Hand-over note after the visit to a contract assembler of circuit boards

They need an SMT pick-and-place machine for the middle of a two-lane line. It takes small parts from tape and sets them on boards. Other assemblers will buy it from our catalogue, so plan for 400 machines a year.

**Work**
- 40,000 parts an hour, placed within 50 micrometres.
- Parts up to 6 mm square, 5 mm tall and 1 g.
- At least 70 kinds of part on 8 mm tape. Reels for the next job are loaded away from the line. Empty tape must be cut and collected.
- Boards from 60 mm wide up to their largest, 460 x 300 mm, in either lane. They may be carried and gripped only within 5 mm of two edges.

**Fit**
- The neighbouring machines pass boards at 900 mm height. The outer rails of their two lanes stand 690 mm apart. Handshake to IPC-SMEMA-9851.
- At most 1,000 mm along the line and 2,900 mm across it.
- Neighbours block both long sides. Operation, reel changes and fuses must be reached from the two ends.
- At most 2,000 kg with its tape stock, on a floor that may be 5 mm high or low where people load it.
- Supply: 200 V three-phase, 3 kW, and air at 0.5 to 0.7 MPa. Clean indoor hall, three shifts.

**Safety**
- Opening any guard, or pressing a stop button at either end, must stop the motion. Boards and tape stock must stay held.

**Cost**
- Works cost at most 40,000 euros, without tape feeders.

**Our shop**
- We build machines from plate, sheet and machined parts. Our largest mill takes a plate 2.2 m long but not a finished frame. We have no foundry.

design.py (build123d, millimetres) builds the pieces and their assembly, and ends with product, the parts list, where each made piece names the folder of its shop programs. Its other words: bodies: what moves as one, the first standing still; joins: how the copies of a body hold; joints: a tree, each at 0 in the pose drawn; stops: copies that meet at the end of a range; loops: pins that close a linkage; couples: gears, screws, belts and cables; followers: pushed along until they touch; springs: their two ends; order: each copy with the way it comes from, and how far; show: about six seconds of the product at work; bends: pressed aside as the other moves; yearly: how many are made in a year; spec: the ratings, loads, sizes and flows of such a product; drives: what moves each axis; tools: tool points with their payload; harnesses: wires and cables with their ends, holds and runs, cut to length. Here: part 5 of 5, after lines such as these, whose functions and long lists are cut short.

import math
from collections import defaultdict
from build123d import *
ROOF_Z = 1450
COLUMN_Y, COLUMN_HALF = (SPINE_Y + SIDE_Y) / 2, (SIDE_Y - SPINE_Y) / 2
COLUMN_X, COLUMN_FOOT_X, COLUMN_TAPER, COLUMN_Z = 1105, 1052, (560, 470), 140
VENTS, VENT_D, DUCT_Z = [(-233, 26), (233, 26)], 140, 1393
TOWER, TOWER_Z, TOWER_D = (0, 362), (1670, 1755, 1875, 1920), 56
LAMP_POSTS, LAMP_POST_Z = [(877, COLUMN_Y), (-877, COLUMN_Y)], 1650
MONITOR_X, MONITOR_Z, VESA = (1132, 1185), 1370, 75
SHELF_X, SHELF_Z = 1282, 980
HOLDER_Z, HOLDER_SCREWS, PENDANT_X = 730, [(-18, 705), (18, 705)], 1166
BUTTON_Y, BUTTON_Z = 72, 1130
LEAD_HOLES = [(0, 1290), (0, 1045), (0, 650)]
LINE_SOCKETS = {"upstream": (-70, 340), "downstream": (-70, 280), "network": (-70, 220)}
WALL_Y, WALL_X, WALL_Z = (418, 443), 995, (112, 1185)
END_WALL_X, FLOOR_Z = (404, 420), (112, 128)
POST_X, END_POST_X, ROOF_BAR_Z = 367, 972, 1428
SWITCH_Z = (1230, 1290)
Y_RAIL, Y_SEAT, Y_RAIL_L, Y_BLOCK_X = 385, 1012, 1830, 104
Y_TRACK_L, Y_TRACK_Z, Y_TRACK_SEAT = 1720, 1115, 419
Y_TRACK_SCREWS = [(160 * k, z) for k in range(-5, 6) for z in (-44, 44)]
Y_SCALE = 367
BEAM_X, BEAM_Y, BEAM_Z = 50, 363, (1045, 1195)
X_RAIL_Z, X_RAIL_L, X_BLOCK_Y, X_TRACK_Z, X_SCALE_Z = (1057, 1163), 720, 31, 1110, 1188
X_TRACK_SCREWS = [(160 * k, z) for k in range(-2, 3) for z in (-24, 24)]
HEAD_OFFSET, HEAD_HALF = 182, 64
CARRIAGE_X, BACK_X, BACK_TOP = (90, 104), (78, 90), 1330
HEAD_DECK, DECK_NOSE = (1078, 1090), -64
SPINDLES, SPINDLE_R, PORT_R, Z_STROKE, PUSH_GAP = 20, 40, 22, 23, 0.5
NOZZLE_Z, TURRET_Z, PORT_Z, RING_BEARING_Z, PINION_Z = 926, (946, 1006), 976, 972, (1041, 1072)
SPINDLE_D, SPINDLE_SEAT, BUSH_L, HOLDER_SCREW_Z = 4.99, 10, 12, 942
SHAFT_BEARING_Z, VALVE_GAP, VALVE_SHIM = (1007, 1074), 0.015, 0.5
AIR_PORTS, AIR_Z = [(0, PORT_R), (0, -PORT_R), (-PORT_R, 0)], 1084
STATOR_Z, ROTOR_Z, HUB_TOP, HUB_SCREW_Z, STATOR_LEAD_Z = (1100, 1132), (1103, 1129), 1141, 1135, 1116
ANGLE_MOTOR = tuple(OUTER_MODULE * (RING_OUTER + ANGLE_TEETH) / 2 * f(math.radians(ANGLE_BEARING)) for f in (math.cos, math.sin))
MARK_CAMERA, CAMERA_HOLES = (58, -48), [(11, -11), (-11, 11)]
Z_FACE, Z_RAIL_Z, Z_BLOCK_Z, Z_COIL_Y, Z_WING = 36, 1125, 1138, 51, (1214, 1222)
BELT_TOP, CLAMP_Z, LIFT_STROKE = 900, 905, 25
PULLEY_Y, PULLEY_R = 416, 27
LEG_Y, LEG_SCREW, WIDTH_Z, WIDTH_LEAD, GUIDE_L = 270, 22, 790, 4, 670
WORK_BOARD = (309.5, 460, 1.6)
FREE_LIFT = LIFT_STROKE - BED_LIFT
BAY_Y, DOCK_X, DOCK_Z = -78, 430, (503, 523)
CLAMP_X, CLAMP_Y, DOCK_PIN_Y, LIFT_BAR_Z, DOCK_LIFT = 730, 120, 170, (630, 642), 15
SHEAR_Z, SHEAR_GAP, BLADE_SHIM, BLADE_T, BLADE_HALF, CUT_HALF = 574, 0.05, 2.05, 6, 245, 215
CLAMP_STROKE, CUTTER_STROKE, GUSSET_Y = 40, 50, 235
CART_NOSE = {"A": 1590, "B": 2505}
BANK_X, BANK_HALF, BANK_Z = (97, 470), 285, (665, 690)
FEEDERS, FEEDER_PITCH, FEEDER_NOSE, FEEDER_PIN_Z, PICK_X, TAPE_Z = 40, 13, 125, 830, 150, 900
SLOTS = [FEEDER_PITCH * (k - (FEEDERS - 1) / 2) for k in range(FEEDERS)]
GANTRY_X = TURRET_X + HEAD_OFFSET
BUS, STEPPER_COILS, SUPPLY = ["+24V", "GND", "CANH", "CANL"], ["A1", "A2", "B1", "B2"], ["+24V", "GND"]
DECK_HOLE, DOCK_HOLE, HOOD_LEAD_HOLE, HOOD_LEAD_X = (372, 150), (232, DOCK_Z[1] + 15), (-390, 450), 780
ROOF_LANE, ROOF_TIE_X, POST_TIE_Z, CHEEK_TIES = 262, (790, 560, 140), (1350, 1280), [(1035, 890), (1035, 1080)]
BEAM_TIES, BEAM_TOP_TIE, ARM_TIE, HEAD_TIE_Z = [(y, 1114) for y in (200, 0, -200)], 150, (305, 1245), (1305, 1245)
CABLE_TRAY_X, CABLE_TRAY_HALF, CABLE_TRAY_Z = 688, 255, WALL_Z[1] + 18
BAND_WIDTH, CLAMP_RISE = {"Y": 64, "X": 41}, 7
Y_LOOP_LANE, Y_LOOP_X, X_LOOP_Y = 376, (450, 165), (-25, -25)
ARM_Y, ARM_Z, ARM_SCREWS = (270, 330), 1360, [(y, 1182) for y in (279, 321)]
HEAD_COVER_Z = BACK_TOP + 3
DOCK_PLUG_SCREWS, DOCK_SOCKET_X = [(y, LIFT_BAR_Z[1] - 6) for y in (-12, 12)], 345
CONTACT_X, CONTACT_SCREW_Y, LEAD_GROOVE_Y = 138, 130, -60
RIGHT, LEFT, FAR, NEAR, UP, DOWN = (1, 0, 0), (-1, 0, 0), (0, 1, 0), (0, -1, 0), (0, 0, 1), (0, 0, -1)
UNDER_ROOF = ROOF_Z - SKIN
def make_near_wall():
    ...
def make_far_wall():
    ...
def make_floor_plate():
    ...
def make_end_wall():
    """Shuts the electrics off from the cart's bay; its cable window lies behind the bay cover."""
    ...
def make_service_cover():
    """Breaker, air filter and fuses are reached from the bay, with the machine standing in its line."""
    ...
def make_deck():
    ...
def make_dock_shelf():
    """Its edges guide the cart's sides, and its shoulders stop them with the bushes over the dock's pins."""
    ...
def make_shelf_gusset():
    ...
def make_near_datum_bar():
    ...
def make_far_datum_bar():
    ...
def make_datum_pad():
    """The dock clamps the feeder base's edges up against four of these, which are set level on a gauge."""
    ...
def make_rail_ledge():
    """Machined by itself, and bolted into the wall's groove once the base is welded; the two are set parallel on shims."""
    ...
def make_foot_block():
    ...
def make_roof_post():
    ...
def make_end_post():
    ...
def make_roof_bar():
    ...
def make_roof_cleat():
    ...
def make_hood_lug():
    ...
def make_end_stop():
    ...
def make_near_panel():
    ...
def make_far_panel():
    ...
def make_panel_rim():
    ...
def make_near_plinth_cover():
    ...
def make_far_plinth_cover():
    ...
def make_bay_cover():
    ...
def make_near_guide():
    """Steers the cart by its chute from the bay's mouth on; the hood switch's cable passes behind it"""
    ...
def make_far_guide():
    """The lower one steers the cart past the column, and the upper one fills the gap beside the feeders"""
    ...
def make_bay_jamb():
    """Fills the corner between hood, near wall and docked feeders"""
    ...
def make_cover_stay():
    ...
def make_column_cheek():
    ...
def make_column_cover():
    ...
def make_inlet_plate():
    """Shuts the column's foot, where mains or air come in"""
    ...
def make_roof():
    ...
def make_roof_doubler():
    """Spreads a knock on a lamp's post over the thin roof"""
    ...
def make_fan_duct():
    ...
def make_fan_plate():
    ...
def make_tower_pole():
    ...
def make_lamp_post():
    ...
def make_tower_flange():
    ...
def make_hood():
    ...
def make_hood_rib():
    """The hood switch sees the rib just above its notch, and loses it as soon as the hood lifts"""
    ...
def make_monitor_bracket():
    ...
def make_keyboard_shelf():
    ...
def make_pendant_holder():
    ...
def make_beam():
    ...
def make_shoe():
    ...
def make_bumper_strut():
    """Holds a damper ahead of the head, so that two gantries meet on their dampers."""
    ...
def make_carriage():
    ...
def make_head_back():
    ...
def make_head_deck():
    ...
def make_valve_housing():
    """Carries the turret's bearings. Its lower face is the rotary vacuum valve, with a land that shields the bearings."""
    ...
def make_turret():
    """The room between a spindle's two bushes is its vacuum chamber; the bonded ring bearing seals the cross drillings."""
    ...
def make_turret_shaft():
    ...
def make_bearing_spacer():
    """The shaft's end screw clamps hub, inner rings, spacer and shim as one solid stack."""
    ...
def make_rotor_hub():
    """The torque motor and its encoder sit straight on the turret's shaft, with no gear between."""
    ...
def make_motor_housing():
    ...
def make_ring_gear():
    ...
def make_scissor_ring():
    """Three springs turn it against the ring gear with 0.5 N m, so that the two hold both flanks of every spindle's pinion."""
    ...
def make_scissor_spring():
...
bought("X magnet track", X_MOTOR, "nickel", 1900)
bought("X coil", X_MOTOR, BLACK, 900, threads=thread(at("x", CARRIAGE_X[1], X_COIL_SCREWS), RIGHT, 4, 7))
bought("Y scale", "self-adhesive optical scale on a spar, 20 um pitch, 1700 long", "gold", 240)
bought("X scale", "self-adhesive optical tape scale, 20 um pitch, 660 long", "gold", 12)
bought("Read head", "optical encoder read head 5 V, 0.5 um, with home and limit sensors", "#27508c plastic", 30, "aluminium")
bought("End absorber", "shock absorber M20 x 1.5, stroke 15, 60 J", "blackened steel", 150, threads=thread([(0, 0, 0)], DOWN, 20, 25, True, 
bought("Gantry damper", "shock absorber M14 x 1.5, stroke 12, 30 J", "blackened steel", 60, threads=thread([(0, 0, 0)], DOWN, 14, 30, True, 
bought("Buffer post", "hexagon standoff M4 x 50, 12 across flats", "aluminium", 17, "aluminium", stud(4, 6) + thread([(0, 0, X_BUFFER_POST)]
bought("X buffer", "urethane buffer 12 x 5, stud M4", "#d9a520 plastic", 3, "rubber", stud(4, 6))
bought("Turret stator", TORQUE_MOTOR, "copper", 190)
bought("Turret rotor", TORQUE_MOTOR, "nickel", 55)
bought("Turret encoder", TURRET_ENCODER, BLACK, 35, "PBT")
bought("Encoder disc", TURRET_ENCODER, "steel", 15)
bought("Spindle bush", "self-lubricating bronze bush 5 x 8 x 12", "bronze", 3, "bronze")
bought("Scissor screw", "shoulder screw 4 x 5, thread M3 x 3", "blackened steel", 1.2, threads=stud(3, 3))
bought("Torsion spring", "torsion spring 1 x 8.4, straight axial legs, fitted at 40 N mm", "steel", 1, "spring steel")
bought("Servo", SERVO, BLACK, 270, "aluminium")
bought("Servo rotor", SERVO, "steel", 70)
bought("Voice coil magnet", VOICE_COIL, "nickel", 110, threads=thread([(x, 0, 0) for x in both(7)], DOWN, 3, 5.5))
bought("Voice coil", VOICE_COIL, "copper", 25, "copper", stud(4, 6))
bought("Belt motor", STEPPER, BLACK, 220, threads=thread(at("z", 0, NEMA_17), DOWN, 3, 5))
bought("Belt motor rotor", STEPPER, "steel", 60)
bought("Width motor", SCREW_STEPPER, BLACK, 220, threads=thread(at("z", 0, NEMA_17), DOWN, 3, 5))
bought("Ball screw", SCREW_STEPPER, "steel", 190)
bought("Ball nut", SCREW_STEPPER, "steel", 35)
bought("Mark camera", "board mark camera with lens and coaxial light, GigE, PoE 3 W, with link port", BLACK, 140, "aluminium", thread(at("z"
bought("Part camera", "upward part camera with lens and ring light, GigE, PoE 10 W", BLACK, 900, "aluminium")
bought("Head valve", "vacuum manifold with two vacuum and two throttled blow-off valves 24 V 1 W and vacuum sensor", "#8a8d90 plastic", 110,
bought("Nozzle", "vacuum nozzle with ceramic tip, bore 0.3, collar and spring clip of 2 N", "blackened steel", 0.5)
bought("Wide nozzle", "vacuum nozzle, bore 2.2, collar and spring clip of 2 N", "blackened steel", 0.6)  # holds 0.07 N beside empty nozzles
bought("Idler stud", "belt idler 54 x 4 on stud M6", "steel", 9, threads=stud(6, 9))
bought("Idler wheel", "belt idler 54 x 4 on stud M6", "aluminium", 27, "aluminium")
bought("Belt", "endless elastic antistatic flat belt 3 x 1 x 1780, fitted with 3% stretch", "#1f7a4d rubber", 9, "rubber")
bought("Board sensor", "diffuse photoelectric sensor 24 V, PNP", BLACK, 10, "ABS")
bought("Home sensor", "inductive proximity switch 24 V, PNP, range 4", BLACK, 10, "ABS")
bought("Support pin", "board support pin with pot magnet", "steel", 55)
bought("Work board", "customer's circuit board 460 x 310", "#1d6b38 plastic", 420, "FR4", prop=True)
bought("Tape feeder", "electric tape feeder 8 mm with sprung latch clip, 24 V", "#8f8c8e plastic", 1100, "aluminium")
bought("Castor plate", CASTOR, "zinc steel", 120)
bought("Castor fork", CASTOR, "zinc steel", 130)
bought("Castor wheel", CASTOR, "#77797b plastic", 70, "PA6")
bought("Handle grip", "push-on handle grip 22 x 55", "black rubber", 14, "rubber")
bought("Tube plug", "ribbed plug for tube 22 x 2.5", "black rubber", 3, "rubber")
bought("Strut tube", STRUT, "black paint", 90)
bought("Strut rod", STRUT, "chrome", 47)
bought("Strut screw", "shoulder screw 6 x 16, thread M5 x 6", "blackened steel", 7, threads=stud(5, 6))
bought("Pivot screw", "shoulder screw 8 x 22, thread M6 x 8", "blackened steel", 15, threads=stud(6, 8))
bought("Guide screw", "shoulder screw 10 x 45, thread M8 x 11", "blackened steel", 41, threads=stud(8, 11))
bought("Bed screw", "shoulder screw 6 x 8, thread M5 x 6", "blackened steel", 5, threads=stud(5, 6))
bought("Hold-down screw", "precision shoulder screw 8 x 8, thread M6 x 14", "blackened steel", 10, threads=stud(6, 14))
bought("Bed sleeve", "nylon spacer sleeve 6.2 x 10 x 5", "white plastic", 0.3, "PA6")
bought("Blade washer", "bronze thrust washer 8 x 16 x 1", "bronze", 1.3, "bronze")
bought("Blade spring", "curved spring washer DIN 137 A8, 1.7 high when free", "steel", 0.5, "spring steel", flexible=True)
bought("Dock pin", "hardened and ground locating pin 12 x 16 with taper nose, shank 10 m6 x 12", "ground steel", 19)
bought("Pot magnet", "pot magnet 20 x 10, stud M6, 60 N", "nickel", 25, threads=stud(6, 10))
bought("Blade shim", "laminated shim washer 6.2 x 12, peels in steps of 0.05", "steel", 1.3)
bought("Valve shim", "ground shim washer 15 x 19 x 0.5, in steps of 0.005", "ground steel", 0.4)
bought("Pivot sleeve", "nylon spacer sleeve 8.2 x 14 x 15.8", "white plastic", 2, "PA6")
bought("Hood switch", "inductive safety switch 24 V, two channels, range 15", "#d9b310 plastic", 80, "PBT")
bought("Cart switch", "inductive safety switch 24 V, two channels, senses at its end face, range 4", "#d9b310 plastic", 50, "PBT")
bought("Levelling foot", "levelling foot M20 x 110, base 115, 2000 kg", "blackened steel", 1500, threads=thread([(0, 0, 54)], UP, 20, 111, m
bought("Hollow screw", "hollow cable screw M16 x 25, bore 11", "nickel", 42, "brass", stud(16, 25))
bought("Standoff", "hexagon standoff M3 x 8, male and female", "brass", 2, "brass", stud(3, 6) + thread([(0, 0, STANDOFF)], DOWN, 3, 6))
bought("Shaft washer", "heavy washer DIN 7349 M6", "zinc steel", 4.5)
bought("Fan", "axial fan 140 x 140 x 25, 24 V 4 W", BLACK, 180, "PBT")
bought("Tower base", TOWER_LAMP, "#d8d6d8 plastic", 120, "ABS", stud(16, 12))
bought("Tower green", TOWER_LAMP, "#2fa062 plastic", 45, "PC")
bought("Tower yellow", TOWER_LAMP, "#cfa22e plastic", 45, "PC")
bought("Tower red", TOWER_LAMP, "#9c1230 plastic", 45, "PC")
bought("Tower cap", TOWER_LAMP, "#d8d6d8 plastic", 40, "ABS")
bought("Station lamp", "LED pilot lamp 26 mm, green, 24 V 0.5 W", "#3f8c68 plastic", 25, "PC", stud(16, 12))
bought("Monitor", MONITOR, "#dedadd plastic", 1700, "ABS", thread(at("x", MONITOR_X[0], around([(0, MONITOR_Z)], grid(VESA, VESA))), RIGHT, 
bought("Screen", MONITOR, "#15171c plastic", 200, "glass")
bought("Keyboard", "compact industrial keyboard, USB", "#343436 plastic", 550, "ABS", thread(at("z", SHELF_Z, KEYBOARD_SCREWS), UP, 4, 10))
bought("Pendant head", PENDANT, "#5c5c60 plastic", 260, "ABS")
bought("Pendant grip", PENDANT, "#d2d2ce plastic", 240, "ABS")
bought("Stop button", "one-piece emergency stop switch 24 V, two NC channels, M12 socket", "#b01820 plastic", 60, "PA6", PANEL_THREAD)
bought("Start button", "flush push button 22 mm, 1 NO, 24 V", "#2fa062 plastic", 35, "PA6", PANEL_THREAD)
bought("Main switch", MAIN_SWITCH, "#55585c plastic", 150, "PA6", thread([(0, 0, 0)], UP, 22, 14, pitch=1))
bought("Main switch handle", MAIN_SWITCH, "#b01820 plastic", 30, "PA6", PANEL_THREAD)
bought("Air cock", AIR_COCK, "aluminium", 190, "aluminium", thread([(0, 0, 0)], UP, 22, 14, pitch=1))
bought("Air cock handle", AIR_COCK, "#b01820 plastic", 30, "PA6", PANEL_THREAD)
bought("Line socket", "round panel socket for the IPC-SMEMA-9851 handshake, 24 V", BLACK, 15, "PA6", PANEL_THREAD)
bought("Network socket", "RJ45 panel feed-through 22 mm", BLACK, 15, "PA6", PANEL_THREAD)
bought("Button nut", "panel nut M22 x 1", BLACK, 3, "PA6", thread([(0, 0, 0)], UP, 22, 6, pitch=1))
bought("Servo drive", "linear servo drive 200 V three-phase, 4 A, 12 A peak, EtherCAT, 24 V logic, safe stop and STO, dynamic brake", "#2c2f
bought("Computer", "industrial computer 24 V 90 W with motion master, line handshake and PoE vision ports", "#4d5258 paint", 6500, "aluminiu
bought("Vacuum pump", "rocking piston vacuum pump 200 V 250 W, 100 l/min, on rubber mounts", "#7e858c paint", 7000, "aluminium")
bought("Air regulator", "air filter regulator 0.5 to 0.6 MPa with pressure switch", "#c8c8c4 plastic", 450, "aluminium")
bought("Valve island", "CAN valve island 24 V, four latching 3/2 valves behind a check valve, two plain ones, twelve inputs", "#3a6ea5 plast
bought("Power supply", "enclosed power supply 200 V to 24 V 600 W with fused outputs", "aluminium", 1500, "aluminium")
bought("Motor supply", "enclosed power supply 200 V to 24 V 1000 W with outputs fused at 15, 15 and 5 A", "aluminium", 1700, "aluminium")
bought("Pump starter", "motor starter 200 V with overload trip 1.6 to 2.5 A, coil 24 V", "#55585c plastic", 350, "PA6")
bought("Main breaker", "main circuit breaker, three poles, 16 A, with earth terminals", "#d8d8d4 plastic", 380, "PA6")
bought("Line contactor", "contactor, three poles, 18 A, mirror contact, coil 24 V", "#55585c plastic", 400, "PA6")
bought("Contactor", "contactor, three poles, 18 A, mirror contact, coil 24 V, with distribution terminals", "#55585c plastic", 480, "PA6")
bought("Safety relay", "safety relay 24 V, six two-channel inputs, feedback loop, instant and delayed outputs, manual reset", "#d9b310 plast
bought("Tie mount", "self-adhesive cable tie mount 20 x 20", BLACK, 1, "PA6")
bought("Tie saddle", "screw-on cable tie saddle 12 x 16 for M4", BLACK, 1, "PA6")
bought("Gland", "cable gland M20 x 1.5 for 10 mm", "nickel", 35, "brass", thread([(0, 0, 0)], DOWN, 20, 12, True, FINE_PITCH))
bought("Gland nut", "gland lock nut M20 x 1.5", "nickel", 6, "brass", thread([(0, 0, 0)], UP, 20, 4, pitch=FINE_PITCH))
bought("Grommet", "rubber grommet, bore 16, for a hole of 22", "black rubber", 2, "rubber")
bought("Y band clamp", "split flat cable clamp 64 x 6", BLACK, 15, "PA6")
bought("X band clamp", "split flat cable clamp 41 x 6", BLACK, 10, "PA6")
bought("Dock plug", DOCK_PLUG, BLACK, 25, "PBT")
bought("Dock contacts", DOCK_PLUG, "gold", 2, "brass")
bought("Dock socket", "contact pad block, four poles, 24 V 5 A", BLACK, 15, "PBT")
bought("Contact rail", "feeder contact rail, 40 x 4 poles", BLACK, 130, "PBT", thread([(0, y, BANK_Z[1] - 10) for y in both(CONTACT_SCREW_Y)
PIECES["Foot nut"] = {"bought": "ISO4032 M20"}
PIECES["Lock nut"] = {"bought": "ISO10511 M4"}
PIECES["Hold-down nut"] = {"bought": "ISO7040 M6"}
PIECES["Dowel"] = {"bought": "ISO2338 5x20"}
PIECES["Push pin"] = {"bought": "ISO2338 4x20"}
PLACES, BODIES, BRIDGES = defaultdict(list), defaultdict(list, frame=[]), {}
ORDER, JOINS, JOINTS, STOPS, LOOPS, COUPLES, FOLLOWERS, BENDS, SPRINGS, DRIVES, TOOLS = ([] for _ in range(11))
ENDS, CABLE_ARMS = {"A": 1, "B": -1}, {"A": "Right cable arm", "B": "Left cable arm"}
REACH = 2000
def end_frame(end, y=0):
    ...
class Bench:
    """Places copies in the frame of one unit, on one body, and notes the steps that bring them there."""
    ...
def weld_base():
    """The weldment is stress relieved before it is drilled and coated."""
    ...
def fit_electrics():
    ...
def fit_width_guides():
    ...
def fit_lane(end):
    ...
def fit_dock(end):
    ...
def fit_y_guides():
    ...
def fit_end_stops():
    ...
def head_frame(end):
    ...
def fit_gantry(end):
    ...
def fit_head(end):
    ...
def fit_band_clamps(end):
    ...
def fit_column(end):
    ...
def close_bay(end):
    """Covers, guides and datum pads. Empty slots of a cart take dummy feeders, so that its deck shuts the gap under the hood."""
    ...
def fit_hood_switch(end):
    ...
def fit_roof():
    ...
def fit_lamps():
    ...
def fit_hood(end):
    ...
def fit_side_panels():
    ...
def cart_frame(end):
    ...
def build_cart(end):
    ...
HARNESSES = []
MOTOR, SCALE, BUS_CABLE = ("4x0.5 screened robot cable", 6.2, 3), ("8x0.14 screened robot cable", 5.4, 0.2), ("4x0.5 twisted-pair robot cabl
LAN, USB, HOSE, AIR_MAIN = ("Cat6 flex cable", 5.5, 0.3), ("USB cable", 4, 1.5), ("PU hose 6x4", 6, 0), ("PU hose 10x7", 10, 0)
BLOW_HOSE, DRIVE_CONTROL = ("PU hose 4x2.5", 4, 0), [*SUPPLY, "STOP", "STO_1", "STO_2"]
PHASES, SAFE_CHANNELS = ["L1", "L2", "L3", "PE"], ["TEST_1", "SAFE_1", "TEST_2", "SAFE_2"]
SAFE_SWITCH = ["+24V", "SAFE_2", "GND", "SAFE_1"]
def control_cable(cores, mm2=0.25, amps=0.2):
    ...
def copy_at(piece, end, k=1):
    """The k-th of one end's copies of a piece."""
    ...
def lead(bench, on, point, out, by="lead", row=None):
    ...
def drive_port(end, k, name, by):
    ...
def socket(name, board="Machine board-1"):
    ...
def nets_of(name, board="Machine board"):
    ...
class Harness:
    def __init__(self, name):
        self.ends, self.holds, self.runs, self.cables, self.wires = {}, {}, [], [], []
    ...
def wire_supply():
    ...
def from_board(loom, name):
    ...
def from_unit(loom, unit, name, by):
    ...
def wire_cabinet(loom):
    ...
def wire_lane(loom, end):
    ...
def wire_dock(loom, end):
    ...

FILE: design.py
def wire_station(loom, end):
    """The bundle climbs the far wall and the column; the hood switch's cable takes the near wall."""
    s, base, station, end_wall = ENDS[end], Bench(), Bench(end_frame(end, COLUMN_Y)), copy_at("End wall", end)
    ladder = [loom.bridge(name, 28) for name in (f"wall {end}", *[f"climb {end}{n}" for n in range(1, 6)])]
    loom.run(f"bar {end}3", ladder[0], [s * 345, 300, 560], *ladder[1:], cover="ties")
    loom.cable(LAN, from_unit(loom, "Computer", f"drives {end}", "RJ45"), loom.branch(f"drives {end}", drive_port(end, 1, "bus in", "RJ45"), ladder[1]))
    control = loom.branch(f"control {end}", drive_port(end, 1, "control in", "pluggable 3.81 5"), ladder[1])
    loom.cable(control_cable(5, 0.5, 1.5), from_unit(loom, "Safety relay", f"drives {end}", "pluggable 3.81 5"), control, DRIVE_CONTROL)
    for k, (name, place) in enumerate(LINE_SOCKETS.items(), 1):
        back = (COLUMN_FOOT_X - 24, *place)
        if name == "network":
            cable, plug, nets, stop = LAN, "RJ45", (), lead(station, copy_at("Network socket", end), back, LEFT, "RJ45", FAR)
        else:
            cable, plug, nets = control_cable(4, 0.14), "pluggable 3.81 4", ["READY", "READY_RETURN", "AVAILABLE", "AVAILABLE_RETURN"]
            stop = lead(station, copy_at("Line socket", end, k), back, LEFT)
        loom.cable(cable, from_unit(loom, "Computer", f"{name} {end}", plug), loom.branch(f"{name} {end}", stop, ladder[3]), nets)
    # The pendant's cable hangs in a loop inside the column, and draws out through its grommet
    ways = {
        "keyboard": [(x, *LEAD_HOLES[1]) for x in (COLUMN_X - 20, COLUMN_X + 8)],
        "pendant": [(915, 0, 600), (915, 0, 210), (945, 0, 165), (975, 0, 210), (1020, 0, 590)],
    }
    for name, plug, stop, tie in (
        ("pendant", "USB-A", lead(station, copy_at("Pendant grip", end), (PENDANT_X - 33, *LEAD_HOLES[2]), LEFT, "USB-C", FAR), ladder[3]),
        ("keyboard", "USB-A", lead(station, copy_at("Keyboard", end), (COLUMN_X + 30, 0, SHELF_Z + 18), UP, "USB-C", FAR), ladder[4]),
        ("monitor", "USB-C", lead(station, copy_at("Monitor", end), (MONITOR_X[0], *LEAD_HOLES[0]), LEFT, "USB-C", FAR), ladder[5]),
    ):
        via = [station.point(p) for p in ways.get(name, [])]
        loom.cable(USB, from_unit(loom, "Computer", f"{name} {end}", plug), loom.branch(f"{name} {end}", stop, tie, *via))
    for name, y, nets in (("stop", s * BUTTON_Y, SAFE_CHANNELS), ("start", -s * BUTTON_Y, ["TEST_1", "RESET"])):
        button = lead(station, copy_at(f"{name.title()} button", end), (COLUMN_X - 30, y, BUTTON_Z - 10), DOWN, "M12 4")
        relay = from_unit(loom, "Safety relay", f"{name} {end}", f"pluggable 3.81 {len(nets)}")
        loom.cable(control_cable(len(nets)), relay, loom.branch(f"{name} {end}", button, ladder[4]), nets)

    via = [loom.mount(f"jamb {end}", base, end_wall, (s * END_WALL_X[0], -290, HOOD_LEAD_HOLE[1]), (-s, 0, 0), FAR, 5, [(-s * 150, 0, 0), (0, -REACH, 0)])]
    via += [[s * x, *HOOD_LEAD_HOLE] for x in (385, 430)]
    for x, z in ((600, 620), (HOOD_LEAD_X, 800), (HOOD_LEAD_X, 885), (983, 1000), (983, 1110)):
        via.append(loom.mount(f"near wall {end} {z}", base, "Near wall-1", (s * x, -WALL_Y[0], z), FAR, UP, 5))
    switch = lead(base, copy_at("Hood switch", end), (s * END_POST_X, 13 - WALL_Y[0], SWITCH_Z[0] - 10), DOWN, "M12 4")
    relay = from_unit(loom, "Safety relay", f"hood {end}", "pluggable 3.81 4")
    loom.cable(control_cable(4), relay, loom.branch(f"hood {end}", switch, f"bar {end}3", *via), SAFE_SWITCH)


def wire_axis(loom, end, n, tie, coil, scale, way=()):
    """From the n-th drive of a rack to its linear motor and read head."""
    for part, stop, via, cable, plug, nets in (
        ("motor", coil, way[:1], MOTOR, "Mini-Fit 2x2", ["U", "V", "W", "PE"]),
        ("scale", scale, way, SCALE, "D-sub 9", ["+5V", "GND", "A+", "A-", "B+", "B-", "HOME", "LIMIT"]),
    ):
        start = loom.branch(f"{part} plug {end}{n}", drive_port(end, n, part, plug), f"climb {end}{min(n + 1, 3)}")
        loom.cable(cable, start, loom.branch(f"{part} {end}{n}", stop, tie, *via), nets)


def wire_gantry(loom, end):
    """The bundle comes down the roof post, and rolls as a band to the beam and on to the head."""
    s = ENDS[end]
    base, gantry, head = Bench(), Bench(Pos(s * GANTRY_X, 0), f"Y {end}"), Bench(head_frame(end), f"X {end}")
    outward, side = (s, 0, 0), (0, s, 0)
    post = [loom.bridge(f"post {end} {z}", 23) for z in POST_TIE_Z]
    loom.run(f"roof {end} {POST_X}", [s * 305, 330, 1420], [s * 325, 420, 1400], *post, cover="braid")
    band = []
    for n, (name, bench, x, z, rise) in enumerate((("fixed", base, Y_LOOP_X[0], CABLE_TRAY_Z, CLAMP_RISE), ("moving", gantry, Y_LOOP_X[1], ARM_Z, -CLAMP_RISE)), 1):
        fan_out = loom.hold(f"Y {name} fan {end}", bench, (s * (x - 45), Y_LOOP_LANE, z + 1.7 * rise), outward, row=FAR)
        band += [fan_out, loom.hold(f"Y {name} {end}", bench, (s * x, Y_LOOP_LANE, z + rise), outward, row=FAR, by=copy_at("Y band clamp", end, n))]
    arm = loom.saddle(f"arm {end}", gantry, (s * (BEAM_X + 3), *ARM_TIE), outward, UP, 23)
    loom.run(post[1], [s * 325, 395, 1232], band[0], cover="braid")
    loom.run(band[0], band[1], band[3], band[2], cover="grey bonded")
    loom.run(band[2], arm, cover="braid")
    back = [loom.saddle(f"beam {end} {y}", gantry, (s * BEAM_X, y, z), outward, FAR, 10) for y, z in BEAM_TIES]
    loom.run(arm, *back)
    top = loom.saddle(f"beam top {end}", gantry, (0, BEAM_TOP_TIE, BEAM_Z[1]), UP, FAR, 17)
    fixed = loom.hold(f"X fixed {end}", gantry, (0, X_LOOP_Y[0], BEAM_Z[1] + CLAMP_RISE), NEAR, row=RIGHT, by=copy_at("X band clamp", end))
    moving = loom.hold(f"X moving {end}", gantry, (0, BAY_Y + X_LOOP_Y[1], HEAD_COVER_Z + CLAMP_RISE), NEAR, row=RIGHT, by=copy_at("X band clamp", end, 2))
    loom.holds[top]["row"] = RIGHT
    loom.run(arm, gantry.point((s * 85, 280, 1205)), gantry.point((s * 50, 225, 1218)), top, cover="ties")
    fan_out = loom.hold(f"X fan {end}", gantry, (0, BAY_Y + X_LOOP_Y[1] + 45, HEAD_COVER_Z + 1.3 * CLAMP_RISE), NEAR, row=RIGHT)
    loom.run(top, fixed, moving, fan_out, cover="grey bonded")
    front, down = (loom.saddle(f"head {end} {z}", head, (sum(BACK_X) / 2, s * HEAD_HALF, z), side, along, d) for z, along, d in zip(HEAD_TIE_Z, (RIGHT, UP), (15, 12)))
    loom.run(fan_out, head.point((150, s * 66, 1335)), front)
    loom.run(fan_out, head.point((160, s * 62, 1325)), down)

    for n, t, tie, under in ((1, 1, arm, [(85, 305, 1140), (55, 270, 1030)]), (2, -1, back[-1], [(80, -265, 1110), (50, -275, 1028)])):
        coil = lead(gantry, copy_at("Y coil", end, n), (s * 70, t * 395, 1130), outward)
        scale = lead(gantry, copy_at("Read head", end, n + 1), (0, t * (Y_SCALE - 6.5), 1028), (0, -t, 0))
        wire_axis(loom, end, n, tie, coil, scale, [gantry.point((s * x, y, z)) for x, y, z in under])
    coil = lead(head, copy_at("X coil", end), (110, s * 60, X_TRACK_Z), side)
    wire_axis(loom, end, 3, down, coil, lead(head, copy_at("Read head", end), (112, s * 18, X_SCALE_Z), side))
    board = copy_at("Head board", end)
    loom.cable((*BUS_CABLE[:2], 0.5), from_board(loom, f"head {end}"), loom.branch(f"head {end}", socket("bus", board), front), [f"V_HEAD_{end}>+24V", *BUS[1:]])
    source, power = from_unit(loom, "Motor supply", f"head {end}", "Mega-Fit 2"), loom.branch(f"head power {end}", socket("power", board), front)
    loom.wires += [[net, f"{source}.{k}", f"{power}.{k}", f"2.5 mm2 flex {colour}", 9] for k, net, colour in ((1, "VM", "orange"), (2, "GND", "blue"))]
    camera = lead(head, copy_at("Mark camera", end), (*MARK_CAMERA, HEAD_DECK[1] + 42), UP, "RJ45", FAR)
    loom.cable(LAN, from_unit(loom, "Computer", f"mark camera {end}", "RJ45"), loom.branch(f"mark camera {end}", camera, front))
    for name, unit, hose, y in (("vacuum", "Vacuum pump", HOSE, 8), ("blow", "Valve island", BLOW_HOSE, -8)):
        valve = lead(head, copy_at("Head valve", end), (DECK_NOSE - 9, s * y, AIR_Z + 12), UP, "fitting")
        loom.cable(hose, from_unit(loom, unit, f"{name} {end}", "fitting"), loom.branch(f"{name} {end}", valve, front))


def wire_head(end):
    head, servo_top = Bench(head_frame(end)), HEAD_DECK[1] + 72
    for name, on, point, way, kind, amps in (
        ("index", copy_at("Turret stator", end), (25, 0, STATOR_LEAD_Z), RIGHT, "0.5", 4),
        ("index encoder", copy_at("Turret encoder", end), (-16, 0, STATOR_Z[1] + 22), UP, "0.14 screened", 0.1),
        ("angle", copy_at("Servo", end), (ANGLE_MOTOR[0] - 12, ANGLE_MOTOR[1] + 5, servo_top), UP, "0.5", 3),
        ("angle encoder", copy_at("Servo", end), (ANGLE_MOTOR[0], ANGLE_MOTOR[1] - 20, servo_top - 15), NEAR, "0.14 screened", 0.1),
        ("Z1", copy_at("Voice coil magnet", end), (-12.5, Z_COIL_Y, 1195), LEFT, "0.14 twisted-pair", 1),
        ("Z2", copy_at("Voice coil magnet", end, 2), (-12.5, -Z_COIL_Y, 1195), LEFT, "0.14 twisted-pair", 1),
        ("valve", copy_at("Head valve", end), (DECK_NOSE - 4.5, -24, AIR_Z + 45), UP, "0.14", 0.2),
    ):
        nets = nets_of(name, "Head board")
        Harness(f"Head {end} {name}").link((f"{len(nets)}x{kind} cable", None, amps), socket(name, copy_at("Head board", end)), lead(head, on, point, way), nets)
    x, y = MARK_CAMERA
    cameras = [lead(head, copy_at("Mark camera", end, k), (s * (x - 11), s * (y + 11), HEAD_DECK[1] + 42), UP) for k, s in ((1, 1), (2, -1))]
    Harness(f"Head {end} cameras").link(("coax", 2.8, 0.1), *cameras, via=[head.point((20, -14, 1182)), head.point((-35, 18, 1182))])


def wire_roof(loom, end):
    s, base, k = ENDS[end], Bench(), list(ENDS).index(end)
    ties = [loom.bridge(f"roof {end} {x}", 24 if x >= POST_X else 6) for x in sorted((*ROOF_TIE_X, POST_X), reverse=True)]
    loom.run(f"climb {end}5", [s * 990, 245, 1400], *ties, cover="ties")
    x, y = VENTS[s > 0]
    fan = loom.branch(f"fan {end}", lead(base, f"Fan-{1 + (s > 0)}", (x, y + 70, DUCT_Z - 10), FAR), ties[3])
    loom.cable(control_cable(2), from_board(loom, f"fan {end}"), fan, nets_of(f"fan {end}"))
    lamps = [(f"lamp {end}", f"Station lamp-{k + 1}", LAMP_POSTS[k], LAMP_POST_Z, ties[0]), ("tower", "Tower base-1", TOWER, TOWER_Z[0], ties[3])]
    for name, on, place, z, tie in lamps[:2 - k]:
        lamp = loom.branch(name, lead(base, on, (*place, z - 12), DOWN, "M5 4"), tie, [*place, UNDER_ROOF - 14], [*place, ROOF_Z + 40])
        loom.cable(control_cable(len(nets_of(name)), 0.14), from_board(loom, name), lamp, nets_of(name))


def wire_machine():
    wire_supply()
    loom = Harness("Machine")
    wire_cabinet(loom)
    for end in ENDS:
        for wire in (wire_lane, wire_dock, wire_station, wire_roof, wire_gantry):
            wire(loom, end)
        wire_head(end)
    for harness in HARNESSES:
        harness["after"] = f"Button screw M4x8-{len(PLACES['Button screw M4x8'])}"


def wire_cart(end):
    bank, board, z = Bench(cart_frame(end)), copy_at("Cart board", end), BANK_Z[0] + 8.5
    Harness(f"Cart bus {end}").link(BUS_CABLE, socket("bus", board), lead(bank, copy_at("Dock socket", end), (DOCK_SOCKET_X + 8, 0, BANK_Z[0] - 10), RIGHT), BUS)
    feeders = Harness(f"Feeders {end}")
    tapes = [feeders.hold(f"tape {x}", bank, (x, LEAD_GROOVE_Y, z), RIGHT, by="tape", on=copy_at("Feeder base", end)) for x in (325, 230)]
    rail = lead(bank, copy_at("Contact rail", end), (CONTACT_X + 5.5, LEAD_GROOVE_Y, z), RIGHT)
    feeders.link(BUS_CABLE, socket("feeders", board), rail, nets_of("feeders", "Cart board"), tapes)


def build_machine():
    weld_base()
    fit_electrics()
    fit_width_guides()
    at_both_ends(fit_lane, fit_dock)
    fit_y_guides()
    at_both_ends(fit_gantry, fit_head)
    fit_end_stops()
    at_both_ends(fit_band_clamps, fit_hood_switch, fit_column, fit_hood)
    fit_roof()
    wire_machine()
    fit_lamps()
    at_both_ends(close_bay)
    fit_side_panels()
    at_both_ends(build_cart, wire_cart)


def at_both_ends(*stages):
    for stage in stages:
        for end in ENDS:
            stage(end)


def copies(piece, shape):
    return [place * shape for place in PLACES[piece]]


def strokes(placing, picking):
    """One nozzle goes down to the board and one to the tape, and both rise again."""
    down = {f"Z {placing}1": CLAMP_Z - NOZZLE_Z, f"Z {picking}1": TAPE_Z + DOCK_LIFT - NOZZLE_Z - PUSH_GAP}
    return [{"move": move, "seconds": 0.15} for move in (down, dict.fromkeys(down, 0))]


def work_cycle(placing, picking, station):
    """One head sets two parts on its board while the other takes two from its feeders."""
    start = {f"Y {placing}": -500, f"X {placing}": 250, f"Y {picking}": 0, f"X {picking}": SLOTS[12] - ENDS[picking] * SPINDLE_R}
    index = {f"turret {end}": station * 360 / SPINDLES for end in ENDS}
    across = {f"angle {placing}": -20, f"Y {placing}": -320, f"X {placing}": -90}
    return [
        {"move": start, "seconds": 0.7},
        *strokes(placing, picking),
        {"move": index, "seconds": 0.08},
        {"move": across, "seconds": 0.5},
        *strokes(placing, picking),
    ]


build_machine()
SHOW = [
    {"move": {f"cart {end}": DOCK_X - nose for end, nose in CART_NOSE.items()}, "seconds": 1.5},
    {"move": {f"{joint} {end}": to for joint, to in (("clamp", BANK_Z[0] + DOCK_LIFT - LIFT_BAR_Z[1]), ("lift", FREE_LIFT)) for end in ENDS}, "seconds": 0.5},
    *work_cycle("A", "B", 1),
    *work_cycle("B", "A", 2),
    {"move": {f"{joint} {end}": to for joint, to in (("Y", 0), ("X", 0), ("lift", 0), ("cutter", CUTTER_STROKE)) for end in ENDS}, "seconds": 0.5},
    {"move": {name: to for end, s in ENDS.items() for name, to in ((f"board {end}", 200), (f"belts {end}", -s * math.degrees(200 / PULLEY_R)))}, "seconds": 0.8},
]

if __name__ == "__main__":
    assembly = Compound(children=[
        *copies("Floor plate", make_floor_plate()),  # Floor plate
        *copies("Tie bridge", make_tie_bridge()),  # Tie bridge
        *copies("End wall", make_end_wall()),  # End wall
        *copies("Deck", make_deck()),  # Deck
        *copies("Dock shelf", make_dock_shelf()),  # Dock shelf
        *copies("Shelf gusset", make_shelf_gusset()),  # Shelf gusset
        *copies("Lacing bar", make_lacing_bar()),  # Lacing bar
        *copies("Far wall", make_far_wall()),  # Far wall
        *copies("Cover stay", make_cover_stay()),  # Cover stay
        *copies("Foot block", make_foot_block()),  # Foot block
        *copies("Far datum bar", make_far_datum_bar()),  # Far datum bar
        *copies("Roof post", make_roof_post()),  # Roof post
        *copies("End post", make_end_post()),  # End post
        *copies("Near wall", make_near_wall()),  # Near wall
        *copies("Near datum bar", make_near_datum_bar()),  # Near datum bar
        *copies("Roof bar", make_roof_bar()),  # Roof bar
        *copies("Hood lug", make_hood_lug()),  # Hood lug
        *copies("Levelling foot", make_levelling_foot()),  # Levelling foot
        *copies("Foot nut", nut(20, 30, 18)),  # Foot nut
        *copies("Control tray", make_control_tray()),  # Control tray
        *copies("Computer", cabinet_unit("Computer", 12)),  # Computer
        *copies("Vacuum pump", make_vacuum_pump()),  # Vacuum pump
        *copies("Air regulator", cabinet_unit("Air regulator")),  # Air regulator
        *copies("Valve island", cabinet_unit("Valve island")),  # Valve island
        *copies("Pump starter", cabinet_unit("Pump starter")),  # Pump starter
        *copies("Power supply", cabinet_unit("Power supply", 5)),  # Power supply
        *copies("Motor supply", cabinet_unit("Motor supply", 5)),  # Motor supply
        *copies("Main breaker", cabinet_unit("Main breaker")),  # Main breaker
        *copies("Line contactor", cabinet_unit("Line contactor")),  # Line contactor
        *copies("Contactor", cabinet_unit("Contactor")),  # Contactor
        *copies("Safety relay", cabinet_unit("Safety relay")),  # Safety relay
        *copies("Standoff", make_standoff()),  # Standoff
        *copies("Machine board", make_machine_board()),  # Machine board
        *copies("Drive rack", make_drive_rack()),  # Drive rack
        *copies("Servo drive", make_servo_drive()),  # Servo drive
        *copies("Width rail", profile_rail("mini 15", GUIDE_L)),  # Width rail
        *copies("Width block", rail_block("mini 15")),  # Width block
        *copies("Home sensor", small_sensor()),  # Home sensor
        *copies("Lift cylinder", cylinder_body(32)),  # Lift cylinder
        *copies("Lift piston", cylinder_slide(32)),  # Lift piston
        *copies("Lift table", make_lift_table()),  # Lift table
        *copies("Support pin", make_support_pin()),  # Support pin
        *copies("Fixed rail", make_fixed_rail()),  # Fixed rail
        *copies("Belt motor", make_stepper()),  # Belt motor
        *copies("Belt motor rotor", rotor(5, 24, 32)),  # Belt motor rotor
        *copies("Width motor", make_stepper()),  # Width motor
        *copies("Ball screw", rotor(8, 345, 32)),  # Ball screw
        *copies("Board sensor", small_sensor()),  # Board sensor
        *copies("Drive shaft", make_drive_shaft()),  # Drive shaft
        *copies("Drive pulley", make_drive_pulley()),  # Drive pulley
        *copies("Belt bed", make_belt_bed()),  # Belt bed
        *copies("Bed lifter", make_bed_lifter()),  # Bed lifter
        *copies("Bed sleeve", ring(6.2, 10, 5)),  # Bed sleeve
        *copies("Bed screw", shoulder_screw(6, 8.2, 5, 6)),  # Bed screw
        *copies("Idler wheel", make_idler_wheel()),  # Idler wheel
        *copies("Idler stud", make_idler_stud()),  # Idler stud
        *copies("Clamp flange", make_clamp_flange()),  # Clamp flange
        *copies("Belt", make_belt()),  # Belt
        *copies("Moving rail", make_moving_rail()),  # Moving rail
        *copies("Rail foot", make_rail_foot()),  # Rail foot
        *copies("Ball nut", make_ball_nut()),  # Ball nut
        *copies("Pulley bearing inner", bearing_ring(15, 24, 5, False)),  # Pulley bearing inner
        *copies("Pulley bearing outer", bearing_ring(15, 24, 5, True)),  # Pulley bearing outer
        *copies("Work board", strip(*WORK_BOARD)),  # Work board
        *copies("Part camera", make_part_camera()),  # Part camera
        *copies("Nozzle changer", make_nozzle_changer()),  # Nozzle changer
        *copies("Wide nozzle", nozzle(2.2, 3)),  # Wide nozzle
        *copies("Nozzle", nozzle(0.3, 0.7)),  # Nozzle
        *copies("Stripper comb", make_stripper_comb()),  # Stripper comb
        *copies("Cart switch", make_cart_switch()),  # Cart switch
        *copies("Pot magnet", make_pot_magnet()),  # Pot magnet
        *copies("Anvil", make_anvil()),  # Anvil
        *copies("Fixed blade", make_fixed_blade()),  # Fixed blade
        *copies("Cutter cylinder", cylinder_body(40)),  # Cutter cylinder
        *copies("Cutter piston", cylinder_slide(40)),  # Cutter piston
        *copies("Blade shim", ring(6.2, 12, BLADE_SHIM)),  # Blade shim
        *copies("Moving blade", make_moving_blade()),  # Moving blade
        *copies("Blade washer", ring(8.1, 16, 1)),  # Blade washer
        *copies("Blade spring", make_blade_spring()),  # Blade spring
        *copies("Hold-down screw", shoulder_screw(8, 8, 6, 14)),  # Hold-down screw
        *copies("Hold-down nut", nut(6, 10, 5.2, 1.8)),  # Hold-down nut
        *copies("Clamp cylinder", cylinder_body(50)),  # Clamp cylinder
        *copies("Clamp piston", cylinder_slide(50)),  # Clamp piston
        *copies("Lift bar", make_lift_bar()),  # Lift bar
        *copies("Dock pin", make_dock_pin()),  # Dock pin
        *copies("Dock plug", make_dock_plug()),  # Dock plug
        *copies("Dock contacts", make_dock_contacts()),  # Dock contacts
        *copies("Rail ledge", make_rail_ledge()),  # Rail ledge

        *copies("Y rail", profile_rail("20", Y_RAIL_L)),  # Y rail
        *copies("Y scale", strip(1700, 8, 2.3)),  # Y scale
        *copies("Y magnet track", magnet_track(Y_TRACK_L, 100, 10, Y_TRACK_SCREWS, 5)),  # Y magnet track
        *copies("Y block", rail_block("20")),  # Y block
        *copies("Beam", make_beam()),  # Beam
        *copies("X rail", profile_rail("15", X_RAIL_L)),  # X rail
        *copies("X magnet track", magnet_track(X_RAIL_L, 60, 8, X_TRACK_SCREWS, 4)),  # X magnet track
        *copies("X scale", strip(660, 8, 0.3)),  # X scale
        *copies("Carriage", make_carriage()),  # Carriage
        *copies("X block", rail_block("15")),  # X block
        *copies("X coil", make_x_coil()),  # X coil
        *copies("Read head", make_read_head()),  # Read head
        *copies("Buffer post", make_buffer_post()),  # Buffer post
        *copies("X buffer", buffer(12, 5, 4)),  # X buffer
        *copies("Dowel", ring(0, 5, 20)),  # Dowel
        *copies("Shoe", make_shoe()),  # Shoe
        *copies("Y coil", make_y_coil()),  # Y coil
        *copies("Bumper strut", make_bumper_strut()),  # Bumper strut
        *copies("Gantry damper", shock_absorber(14, 17, 30, 40, 12)),  # Gantry damper
        *copies("Head back", make_head_back()),  # Head back
        *copies("Turret", make_turret()),  # Turret
        *copies("Turret shaft", make_turret_shaft()),  # Turret shaft
        *copies("Spindle bush", ring(5, 8, BUSH_L)),  # Spindle bush
        *copies("Valve shim", ring(15.05, 19, VALVE_SHIM)),  # Valve shim
        *copies("Ring bearing inner", bearing_ring(100, 116, 8, False)),  # Ring bearing inner
        *copies("Ring bearing outer", bearing_ring(100, 116, 8, True)),  # Ring bearing outer
        *copies("Ring gear", make_ring_gear()),  # Ring gear
        *copies("Scissor ring", make_scissor_ring()),  # Scissor ring
        *copies("Scissor spring", make_scissor_spring()),  # Scissor spring
        *copies("Scissor screw", shoulder_screw(4, 5, 3, 3)),  # Scissor screw
        *copies("Spindle", make_spindle()),  # Spindle
        *copies("Nozzle holder", make_nozzle_holder()),  # Nozzle holder
        *copies("Spindle spring", make_spindle_spring()),  # Spindle spring
        *copies("Spindle pinion", make_spindle_pinion()),  # Spindle pinion
        *copies("Valve housing", make_valve_housing()),  # Valve housing
        *copies("Shaft bearing inner", bearing_ring(15, 28, 7, False)),  # Shaft bearing inner
        *copies("Shaft bearing outer", bearing_ring(15, 28, 7, True)),  # Shaft bearing outer
        *copies("Bearing spacer", make_bearing_spacer()),  # Bearing spacer
        *copies("Head deck", make_head_deck()),  # Head deck
        *copies("Mark camera", make_mark_camera()),  # Mark camera
        *copies("Z bracket", make_z_bracket()),  # Z bracket
        *copies("Z rail", profile_rail("mini 9", 60)),  # Z rail
        *copies("Z block", rail_block("mini 9")),  # Z block
        *copies("Voice coil magnet", make_voice_coil_magnet()),  # Voice coil magnet
        *copies("Voice coil", make_voice_coil()),  # Voice coil
        *copies("Pusher", make_pusher()),  # Pusher
        *copies("Push pin", ring(0, 4, 20)),  # Push pin
        *copies("Motor housing", make_motor_housing()),  # Motor housing
        *copies("Turret stator", ring(30.8, 50, STATOR_Z[1] - STATOR_Z[0])),  # Turret stator
        *copies("Rotor hub", make_rotor_hub()),  # Rotor hub
        *copies("Turret rotor", ring(22, 30, ROTOR_Z[1] - ROTOR_Z[0])),  # Turret rotor
        *copies("Shaft washer", ring(6.4, 17, 3)),  # Shaft washer
        *copies("Encoder disc", ring(20, 40, 3)),  # Encoder disc
        *copies("Turret encoder", make_turret_encoder()),  # Turret encoder
        *copies("Servo", make_servo()),  # Servo
        *copies("Servo rotor", rotor(8, 25, 55)),  # Servo rotor
        *copies("Angle pinion", make_angle_pinion()),  # Angle pinion
        *copies("Scissor pinion", make_scissor_pinion()),  # Scissor pinion
        *copies("Torsion spring", make_torsion_spring()),  # Torsion spring
        *copies("Pinion collar", make_pinion_collar()),  # Pinion collar
        *copies("Head valve", make_head_valve()),  # Head valve
        *copies("Head board", make_head_board()),  # Head board
        *copies("Head cover", make_head_cover()),  # Head cover
        *copies("End stop", make_end_stop()),  # End stop
        *copies("End absorber", shock_absorber(20, 24, 25, 68, 15)),  # End absorber
        *copies("Tray riser", make_tray_riser()),  # Tray riser
        *copies("Cable tray", make_cable_tray()),  # Cable tray
        *copies("Right cable arm", make_right_cable_arm()),  # Right cable arm
        *copies("Y band clamp", band_clamp("Y")),  # Y band clamp
        *copies("X band clamp", band_clamp("X")),  # X band clamp
        *copies("Left cable arm", make_left_cable_arm()),  # Left cable arm
        *copies("Hood switch", make_hood_switch()),  # Hood switch
        *copies("Column cover", make_column_cover()),  # Column cover
        *copies("Column cheek", make_column_cheek()),  # Column cheek
        *copies("Inlet plate", make_inlet_plate()),  # Inlet plate
        *copies("Far guide", make_far_guide()),  # Far guide
        *copies("Gland", make_gland()),  # Gland
        *copies("Gland nut", nut(20, 24, 4)),  # Gland nut
        *copies("Main switch", make_isolator_body()),  # Main switch
        *copies("Main switch handle", make_isolator_handle()),  # Main switch handle
        *copies("Line socket", make_panel_socket()),  # Line socket
        *copies("Button nut", nut(22, 27, 6)),  # Button nut
        *copies("Network socket", make_panel_socket()),  # Network socket
        *copies("Monitor", make_monitor()),  # Monitor
        *copies("Screen", strip(246, 184, 1.5)),  # Screen
        *copies("Monitor bracket", make_monitor_bracket()),  # Monitor bracket
        *copies("Keyboard shelf", make_keyboard_shelf()),  # Keyboard shelf
        *copies("Pendant holder", make_pendant_holder()),  # Pendant holder
        *copies("Lock nut", nut(4, 7, 3.2, 1.8)),  # Lock nut
        *copies("Keyboard", make_keyboard()),  # Keyboard
        *copies("Pendant head", make_pendant_head()),  # Pendant head
        *copies("Pendant grip", make_pendant_grip()),  # Pendant grip
        *copies("Stop button", push_button(40, 30)),  # Stop button
        *copies("Start button", push_button(24, 6)),  # Start button
        *copies("Grommet", make_grommet()),  # Grommet
        *copies("Air cock", make_isolator_body()),  # Air cock
        *copies("Air cock handle", make_isolator_handle()),  # Air cock handle
        *copies("Hood", make_hood()),  # Hood
        *copies("Hood rib", make_hood_rib()),  # Hood rib
        *copies("Strut tube", make_strut_tube()),  # Strut tube
        *copies("Strut rod", make_strut_rod()),  # Strut rod
        *copies("Strut screw", shoulder_screw(6, 16, 5, 6)),  # Strut screw
        *copies("Pivot sleeve", ring(8.2, 14, 15.8)),  # Pivot sleeve
        *copies("Pivot screw", shoulder_screw(8, 22.2, 6, 8)),  # Pivot screw
        *copies("Roof", make_roof()),  # Roof
        *copies("Roof cleat", make_roof_cleat()),  # Roof cleat
        *copies("Roof doubler", make_roof_doubler()),  # Roof doubler
        *copies("Fan duct", make_fan_duct()),  # Fan duct
        *copies("Fan plate", make_fan_plate()),  # Fan plate
        *copies("Fan", make_fan()),  # Fan
        *copies("Tower flange", make_tower_flange()),  # Tower flange
        *copies("Tower pole", make_tower_pole()),  # Tower pole
        *copies("Lamp post", make_lamp_post()),  # Lamp post
        *copies("Hollow screw", make_hollow_screw()),  # Hollow screw
        *copies("Tie mount", make_tie_mount()),  # Tie mount
        *copies("Tie saddle", make_tie_saddle()),  # Tie saddle
        *copies("Tower base", lamp_base(TOWER_D, TOWER_Z[1] - TOWER_Z[0])),  # Tower base
        *copies("Tower green", ring(0, TOWER_D, 40)),  # Tower green
        *copies("Tower yellow", ring(0, TOWER_D, 40)),  # Tower yellow
        *copies("Tower red", ring(0, TOWER_D, 40)),  # Tower red
        *copies("Tower cap", ring(0, TOWER_D, TOWER_Z[3] - TOWER_Z[2])),  # Tower cap
        *copies("Station lamp", lamp_base(26, 48)),  # Station lamp
        *copies("Bay cover", make_bay_cover()),  # Bay cover
        *copies("Service cover", make_service_cover()),  # Service cover
        *copies("Cutter guard", make_cutter_guard()),  # Cutter guard
        *copies("Datum pad", make_datum_pad()),  # Datum pad
        *copies("Near guide", make_near_guide()),  # Near guide
        *copies("Bay jamb", make_bay_jamb()),  # Bay jamb
        *copies("Far panel", make_far_panel()),  # Far panel
        *copies("Near panel", make_near_panel()),  # Near panel
        *copies("Panel rim", make_panel_rim()),  # Panel rim
        *copies("Far plinth cover", make_far_plinth_cover()),  # Far plinth cover
        *copies("Near plinth cover", make_near_plinth_cover()),  # Near plinth cover
        *copies("Cart base", make_cart_base()),  # Cart base
        *copies("Cart side", make_cart_side()),  # Cart side
        *copies("Nose bar", make_nose_bar()),  # Nose bar
        *copies("Cart lug", make_cart_lug()),  # Cart lug
        *copies("Waste slide", make_waste_slide()),  # Waste slide
        *copies("Cart bulkhead", make_cart_bulkhead()),  # Cart bulkhead
        *copies("Cart handle", make_cart_handle()),  # Cart handle
        *copies("Saddle", make_saddle()),  # Saddle
        *copies("Castor plate", make_castor_plate()),  # Castor plate
        *copies("Castor fork", make_castor_fork()),  # Castor fork
        *copies("Castor wheel", make_castor_wheel()),  # Castor wheel
        *copies("Cart guard", make_cart_guard()),  # Cart guard
        *copies("Cart guide", make_cart_guide()),  # Cart guide
        *copies("Handle grip", make_handle_grip()),  # Handle grip
        *copies("Tube plug", make_tube_plug()),  # Tube plug
        *copies("Reel box", make_reel_box()),  # Reel box
        *copies("Bin trough", make_bin_trough()),  # Bin trough
        *copies("Reel divider", make_reel_divider()),  # Reel divider
        *copies("Reel box end", make_reel_box_end()),  # Reel box end
        *copies("Bin end", make_bin_end()),  # Bin end
        *copies("Feeder base", make_feeder_base()),  # Feeder base
        *copies("Dock bush", make_dock_bush()),  # Dock bush
        *copies("Feeder stop", make_feeder_stop()),  # Feeder stop
        *copies("Cheek pad", make_cheek_pad()),  # Cheek pad
        *copies("Cart cheek", make_cart_cheek()),  # Cart cheek
        *copies("Cheek cover", make_cheek_cover()),  # Cheek cover
        *copies("Tape chute", make_tape_chute()),  # Tape chute
        *copies("Chute side", make_chute_side()),  # Chute side
        *copies("Chute vane", make_chute_vane()),  # Chute vane
        *copies("Contact rail", make_contact_rail()),  # Contact rail
        *copies("Dock socket", make_dock_socket()),  # Dock socket
        *copies("Cart board", make_cart_board()),  # Cart board
        *copies("Guide screw", shoulder_screw(10, 45, 8, 11)),  # Guide screw
        *copies("Tape feeder", make_tape_feeder()),  # Tape feeder
        *copies("Black screw M4x20", button_screw(4, 20)),  # Black screw M4x20
        *copies("Black screw M5x8", button_screw(5, 8)),  # Black screw M5x8
        *copies("Black screw M5x10", button_screw(5, 10)),  # Black screw M5x10
        *copies("Button screw M3x8", button_screw(3, 8)),  # Button screw M3x8
        *copies("Button screw M3x20", button_screw(3, 20)),  # Button screw M3x20
        *copies("Button screw M4x6", button_screw(4, 6)),  # Button screw M4x6
        *copies("Button screw M4x8", button_screw(4, 8)),  # Button screw M4x8
        *copies("Button screw M4x10", button_screw(4, 10)),  # Button screw M4x10
        *copies("Button screw M4x30", button_screw(4, 30)),  # Button screw M4x30
        *copies("Button screw M5x10", button_screw(5, 10)),  # Button screw M5x10
        *copies("Button screw M5x16", button_screw(5, 16)),  # Button screw M5x16
        *copies("Button screw M5x25", button_screw(5, 25)),  # Button screw M5x25
        *copies("Button screw M6x10", button_screw(6, 10)),  # Button screw M6x10
        *copies("Screw M3x6", cap_screw(3, 6)),  # Screw M3x6
        *copies("Screw M3x8", cap_screw(3, 8)),  # Screw M3x8
        *copies("Screw M3x10", cap_screw(3, 10)),  # Screw M3x10
        *copies("Screw M3x12", cap_screw(3, 12)),  # Screw M3x12
        *copies("Screw M3x16", cap_screw(3, 16)),  # Screw M3x16
        *copies("Screw M3x20", cap_screw(3, 20)),  # Screw M3x20
        *copies("Screw M3x25", cap_screw(3, 25)),  # Screw M3x25
        *copies("Screw M4x12", cap_screw(4, 12)),  # Screw M4x12
        *copies("Screw M4x20", cap_screw(4, 20)),  # Screw M4x20
        *copies("Screw M5x12", cap_screw(5, 12)),  # Screw M5x12
        *copies("Screw M5x16", cap_screw(5, 16)),  # Screw M5x16
        *copies("Screw M5x20", cap_screw(5, 20)),  # Screw M5x20
        *copies("Screw M5x30", cap_screw(5, 30)),  # Screw M5x30
        *copies("Screw M5x35", cap_screw(5, 35)),  # Screw M5x35
        *copies("Screw M6x8", cap_screw(6, 8)),  # Screw M6x8
        *copies("Screw M6x12", cap_screw(6, 12)),  # Screw M6x12
        *copies("Screw M6x16", cap_screw(6, 16)),  # Screw M6x16
        *copies("Screw M6x30", cap_screw(6, 30)),  # Screw M6x30
        *copies("Screw M6x35", cap_screw(6, 35)),  # Screw M6x35
        *copies("Screw M6x55", cap_screw(6, 55)),  # Screw M6x55
        *copies("Screw M8x16", cap_screw(8, 16)),  # Screw M8x16
        *copies("Screw M8x25", cap_screw(8, 25)),  # Screw M8x25
        *copies("Screw M8x30", cap_screw(8, 30)),  # Screw M8x30
        *copies("Screw M8x35", cap_screw(8, 35)),  # Screw M8x35
        *copies("Screw M8x60", cap_screw(8, 60)),  # Screw M8x60
        *copies("Screw M8x70", cap_screw(8, 70)),  # Screw M8x70
        *copies("Set screw M2x2", set_screw(2, 2)),  # Set screw M2x2
        *copies("Set screw M3x3", set_screw(3, 3)),  # Set screw M3x3
        *copies("Set screw M3x4", set_screw(3, 4)),  # Set screw M3x4
        *copies("Set screw M3x6", set_screw(3, 6)),  # Set screw M3x6
        *copies("Set screw M8x30", set_screw(8, 30)),  # Set screw M8x30
        *copies("Sunk screw M8x16", countersunk_screw(8, 16)),  # Sunk screw M8x16
    ])

product = {
    "name": "SMT pick-and-place machine",
    "yearly": 400,
    "pieces": PIECES,
    "bodies": BODIES,
    "joins": JOINS,
    "joints": JOINTS,
    "stops": STOPS,
    "loops": LOOPS,
    "couples": COUPLES,
    "followers": FOLLOWERS,
    "bends": BENDS,
    "springs": SPRINGS,
    "drives": DRIVES,
    "tools": TOOLS,
    "harnesses": HARNESSES,
    "order": ORDER,
    "show": SHOW,
    "spec": {"grams": 1_810_000, "volts": 200, "watts": 3000, "mates": [["Monitor bracket-1", "VESA 75"], ["Fixed rail-1", "NEMA 17"]]},
}
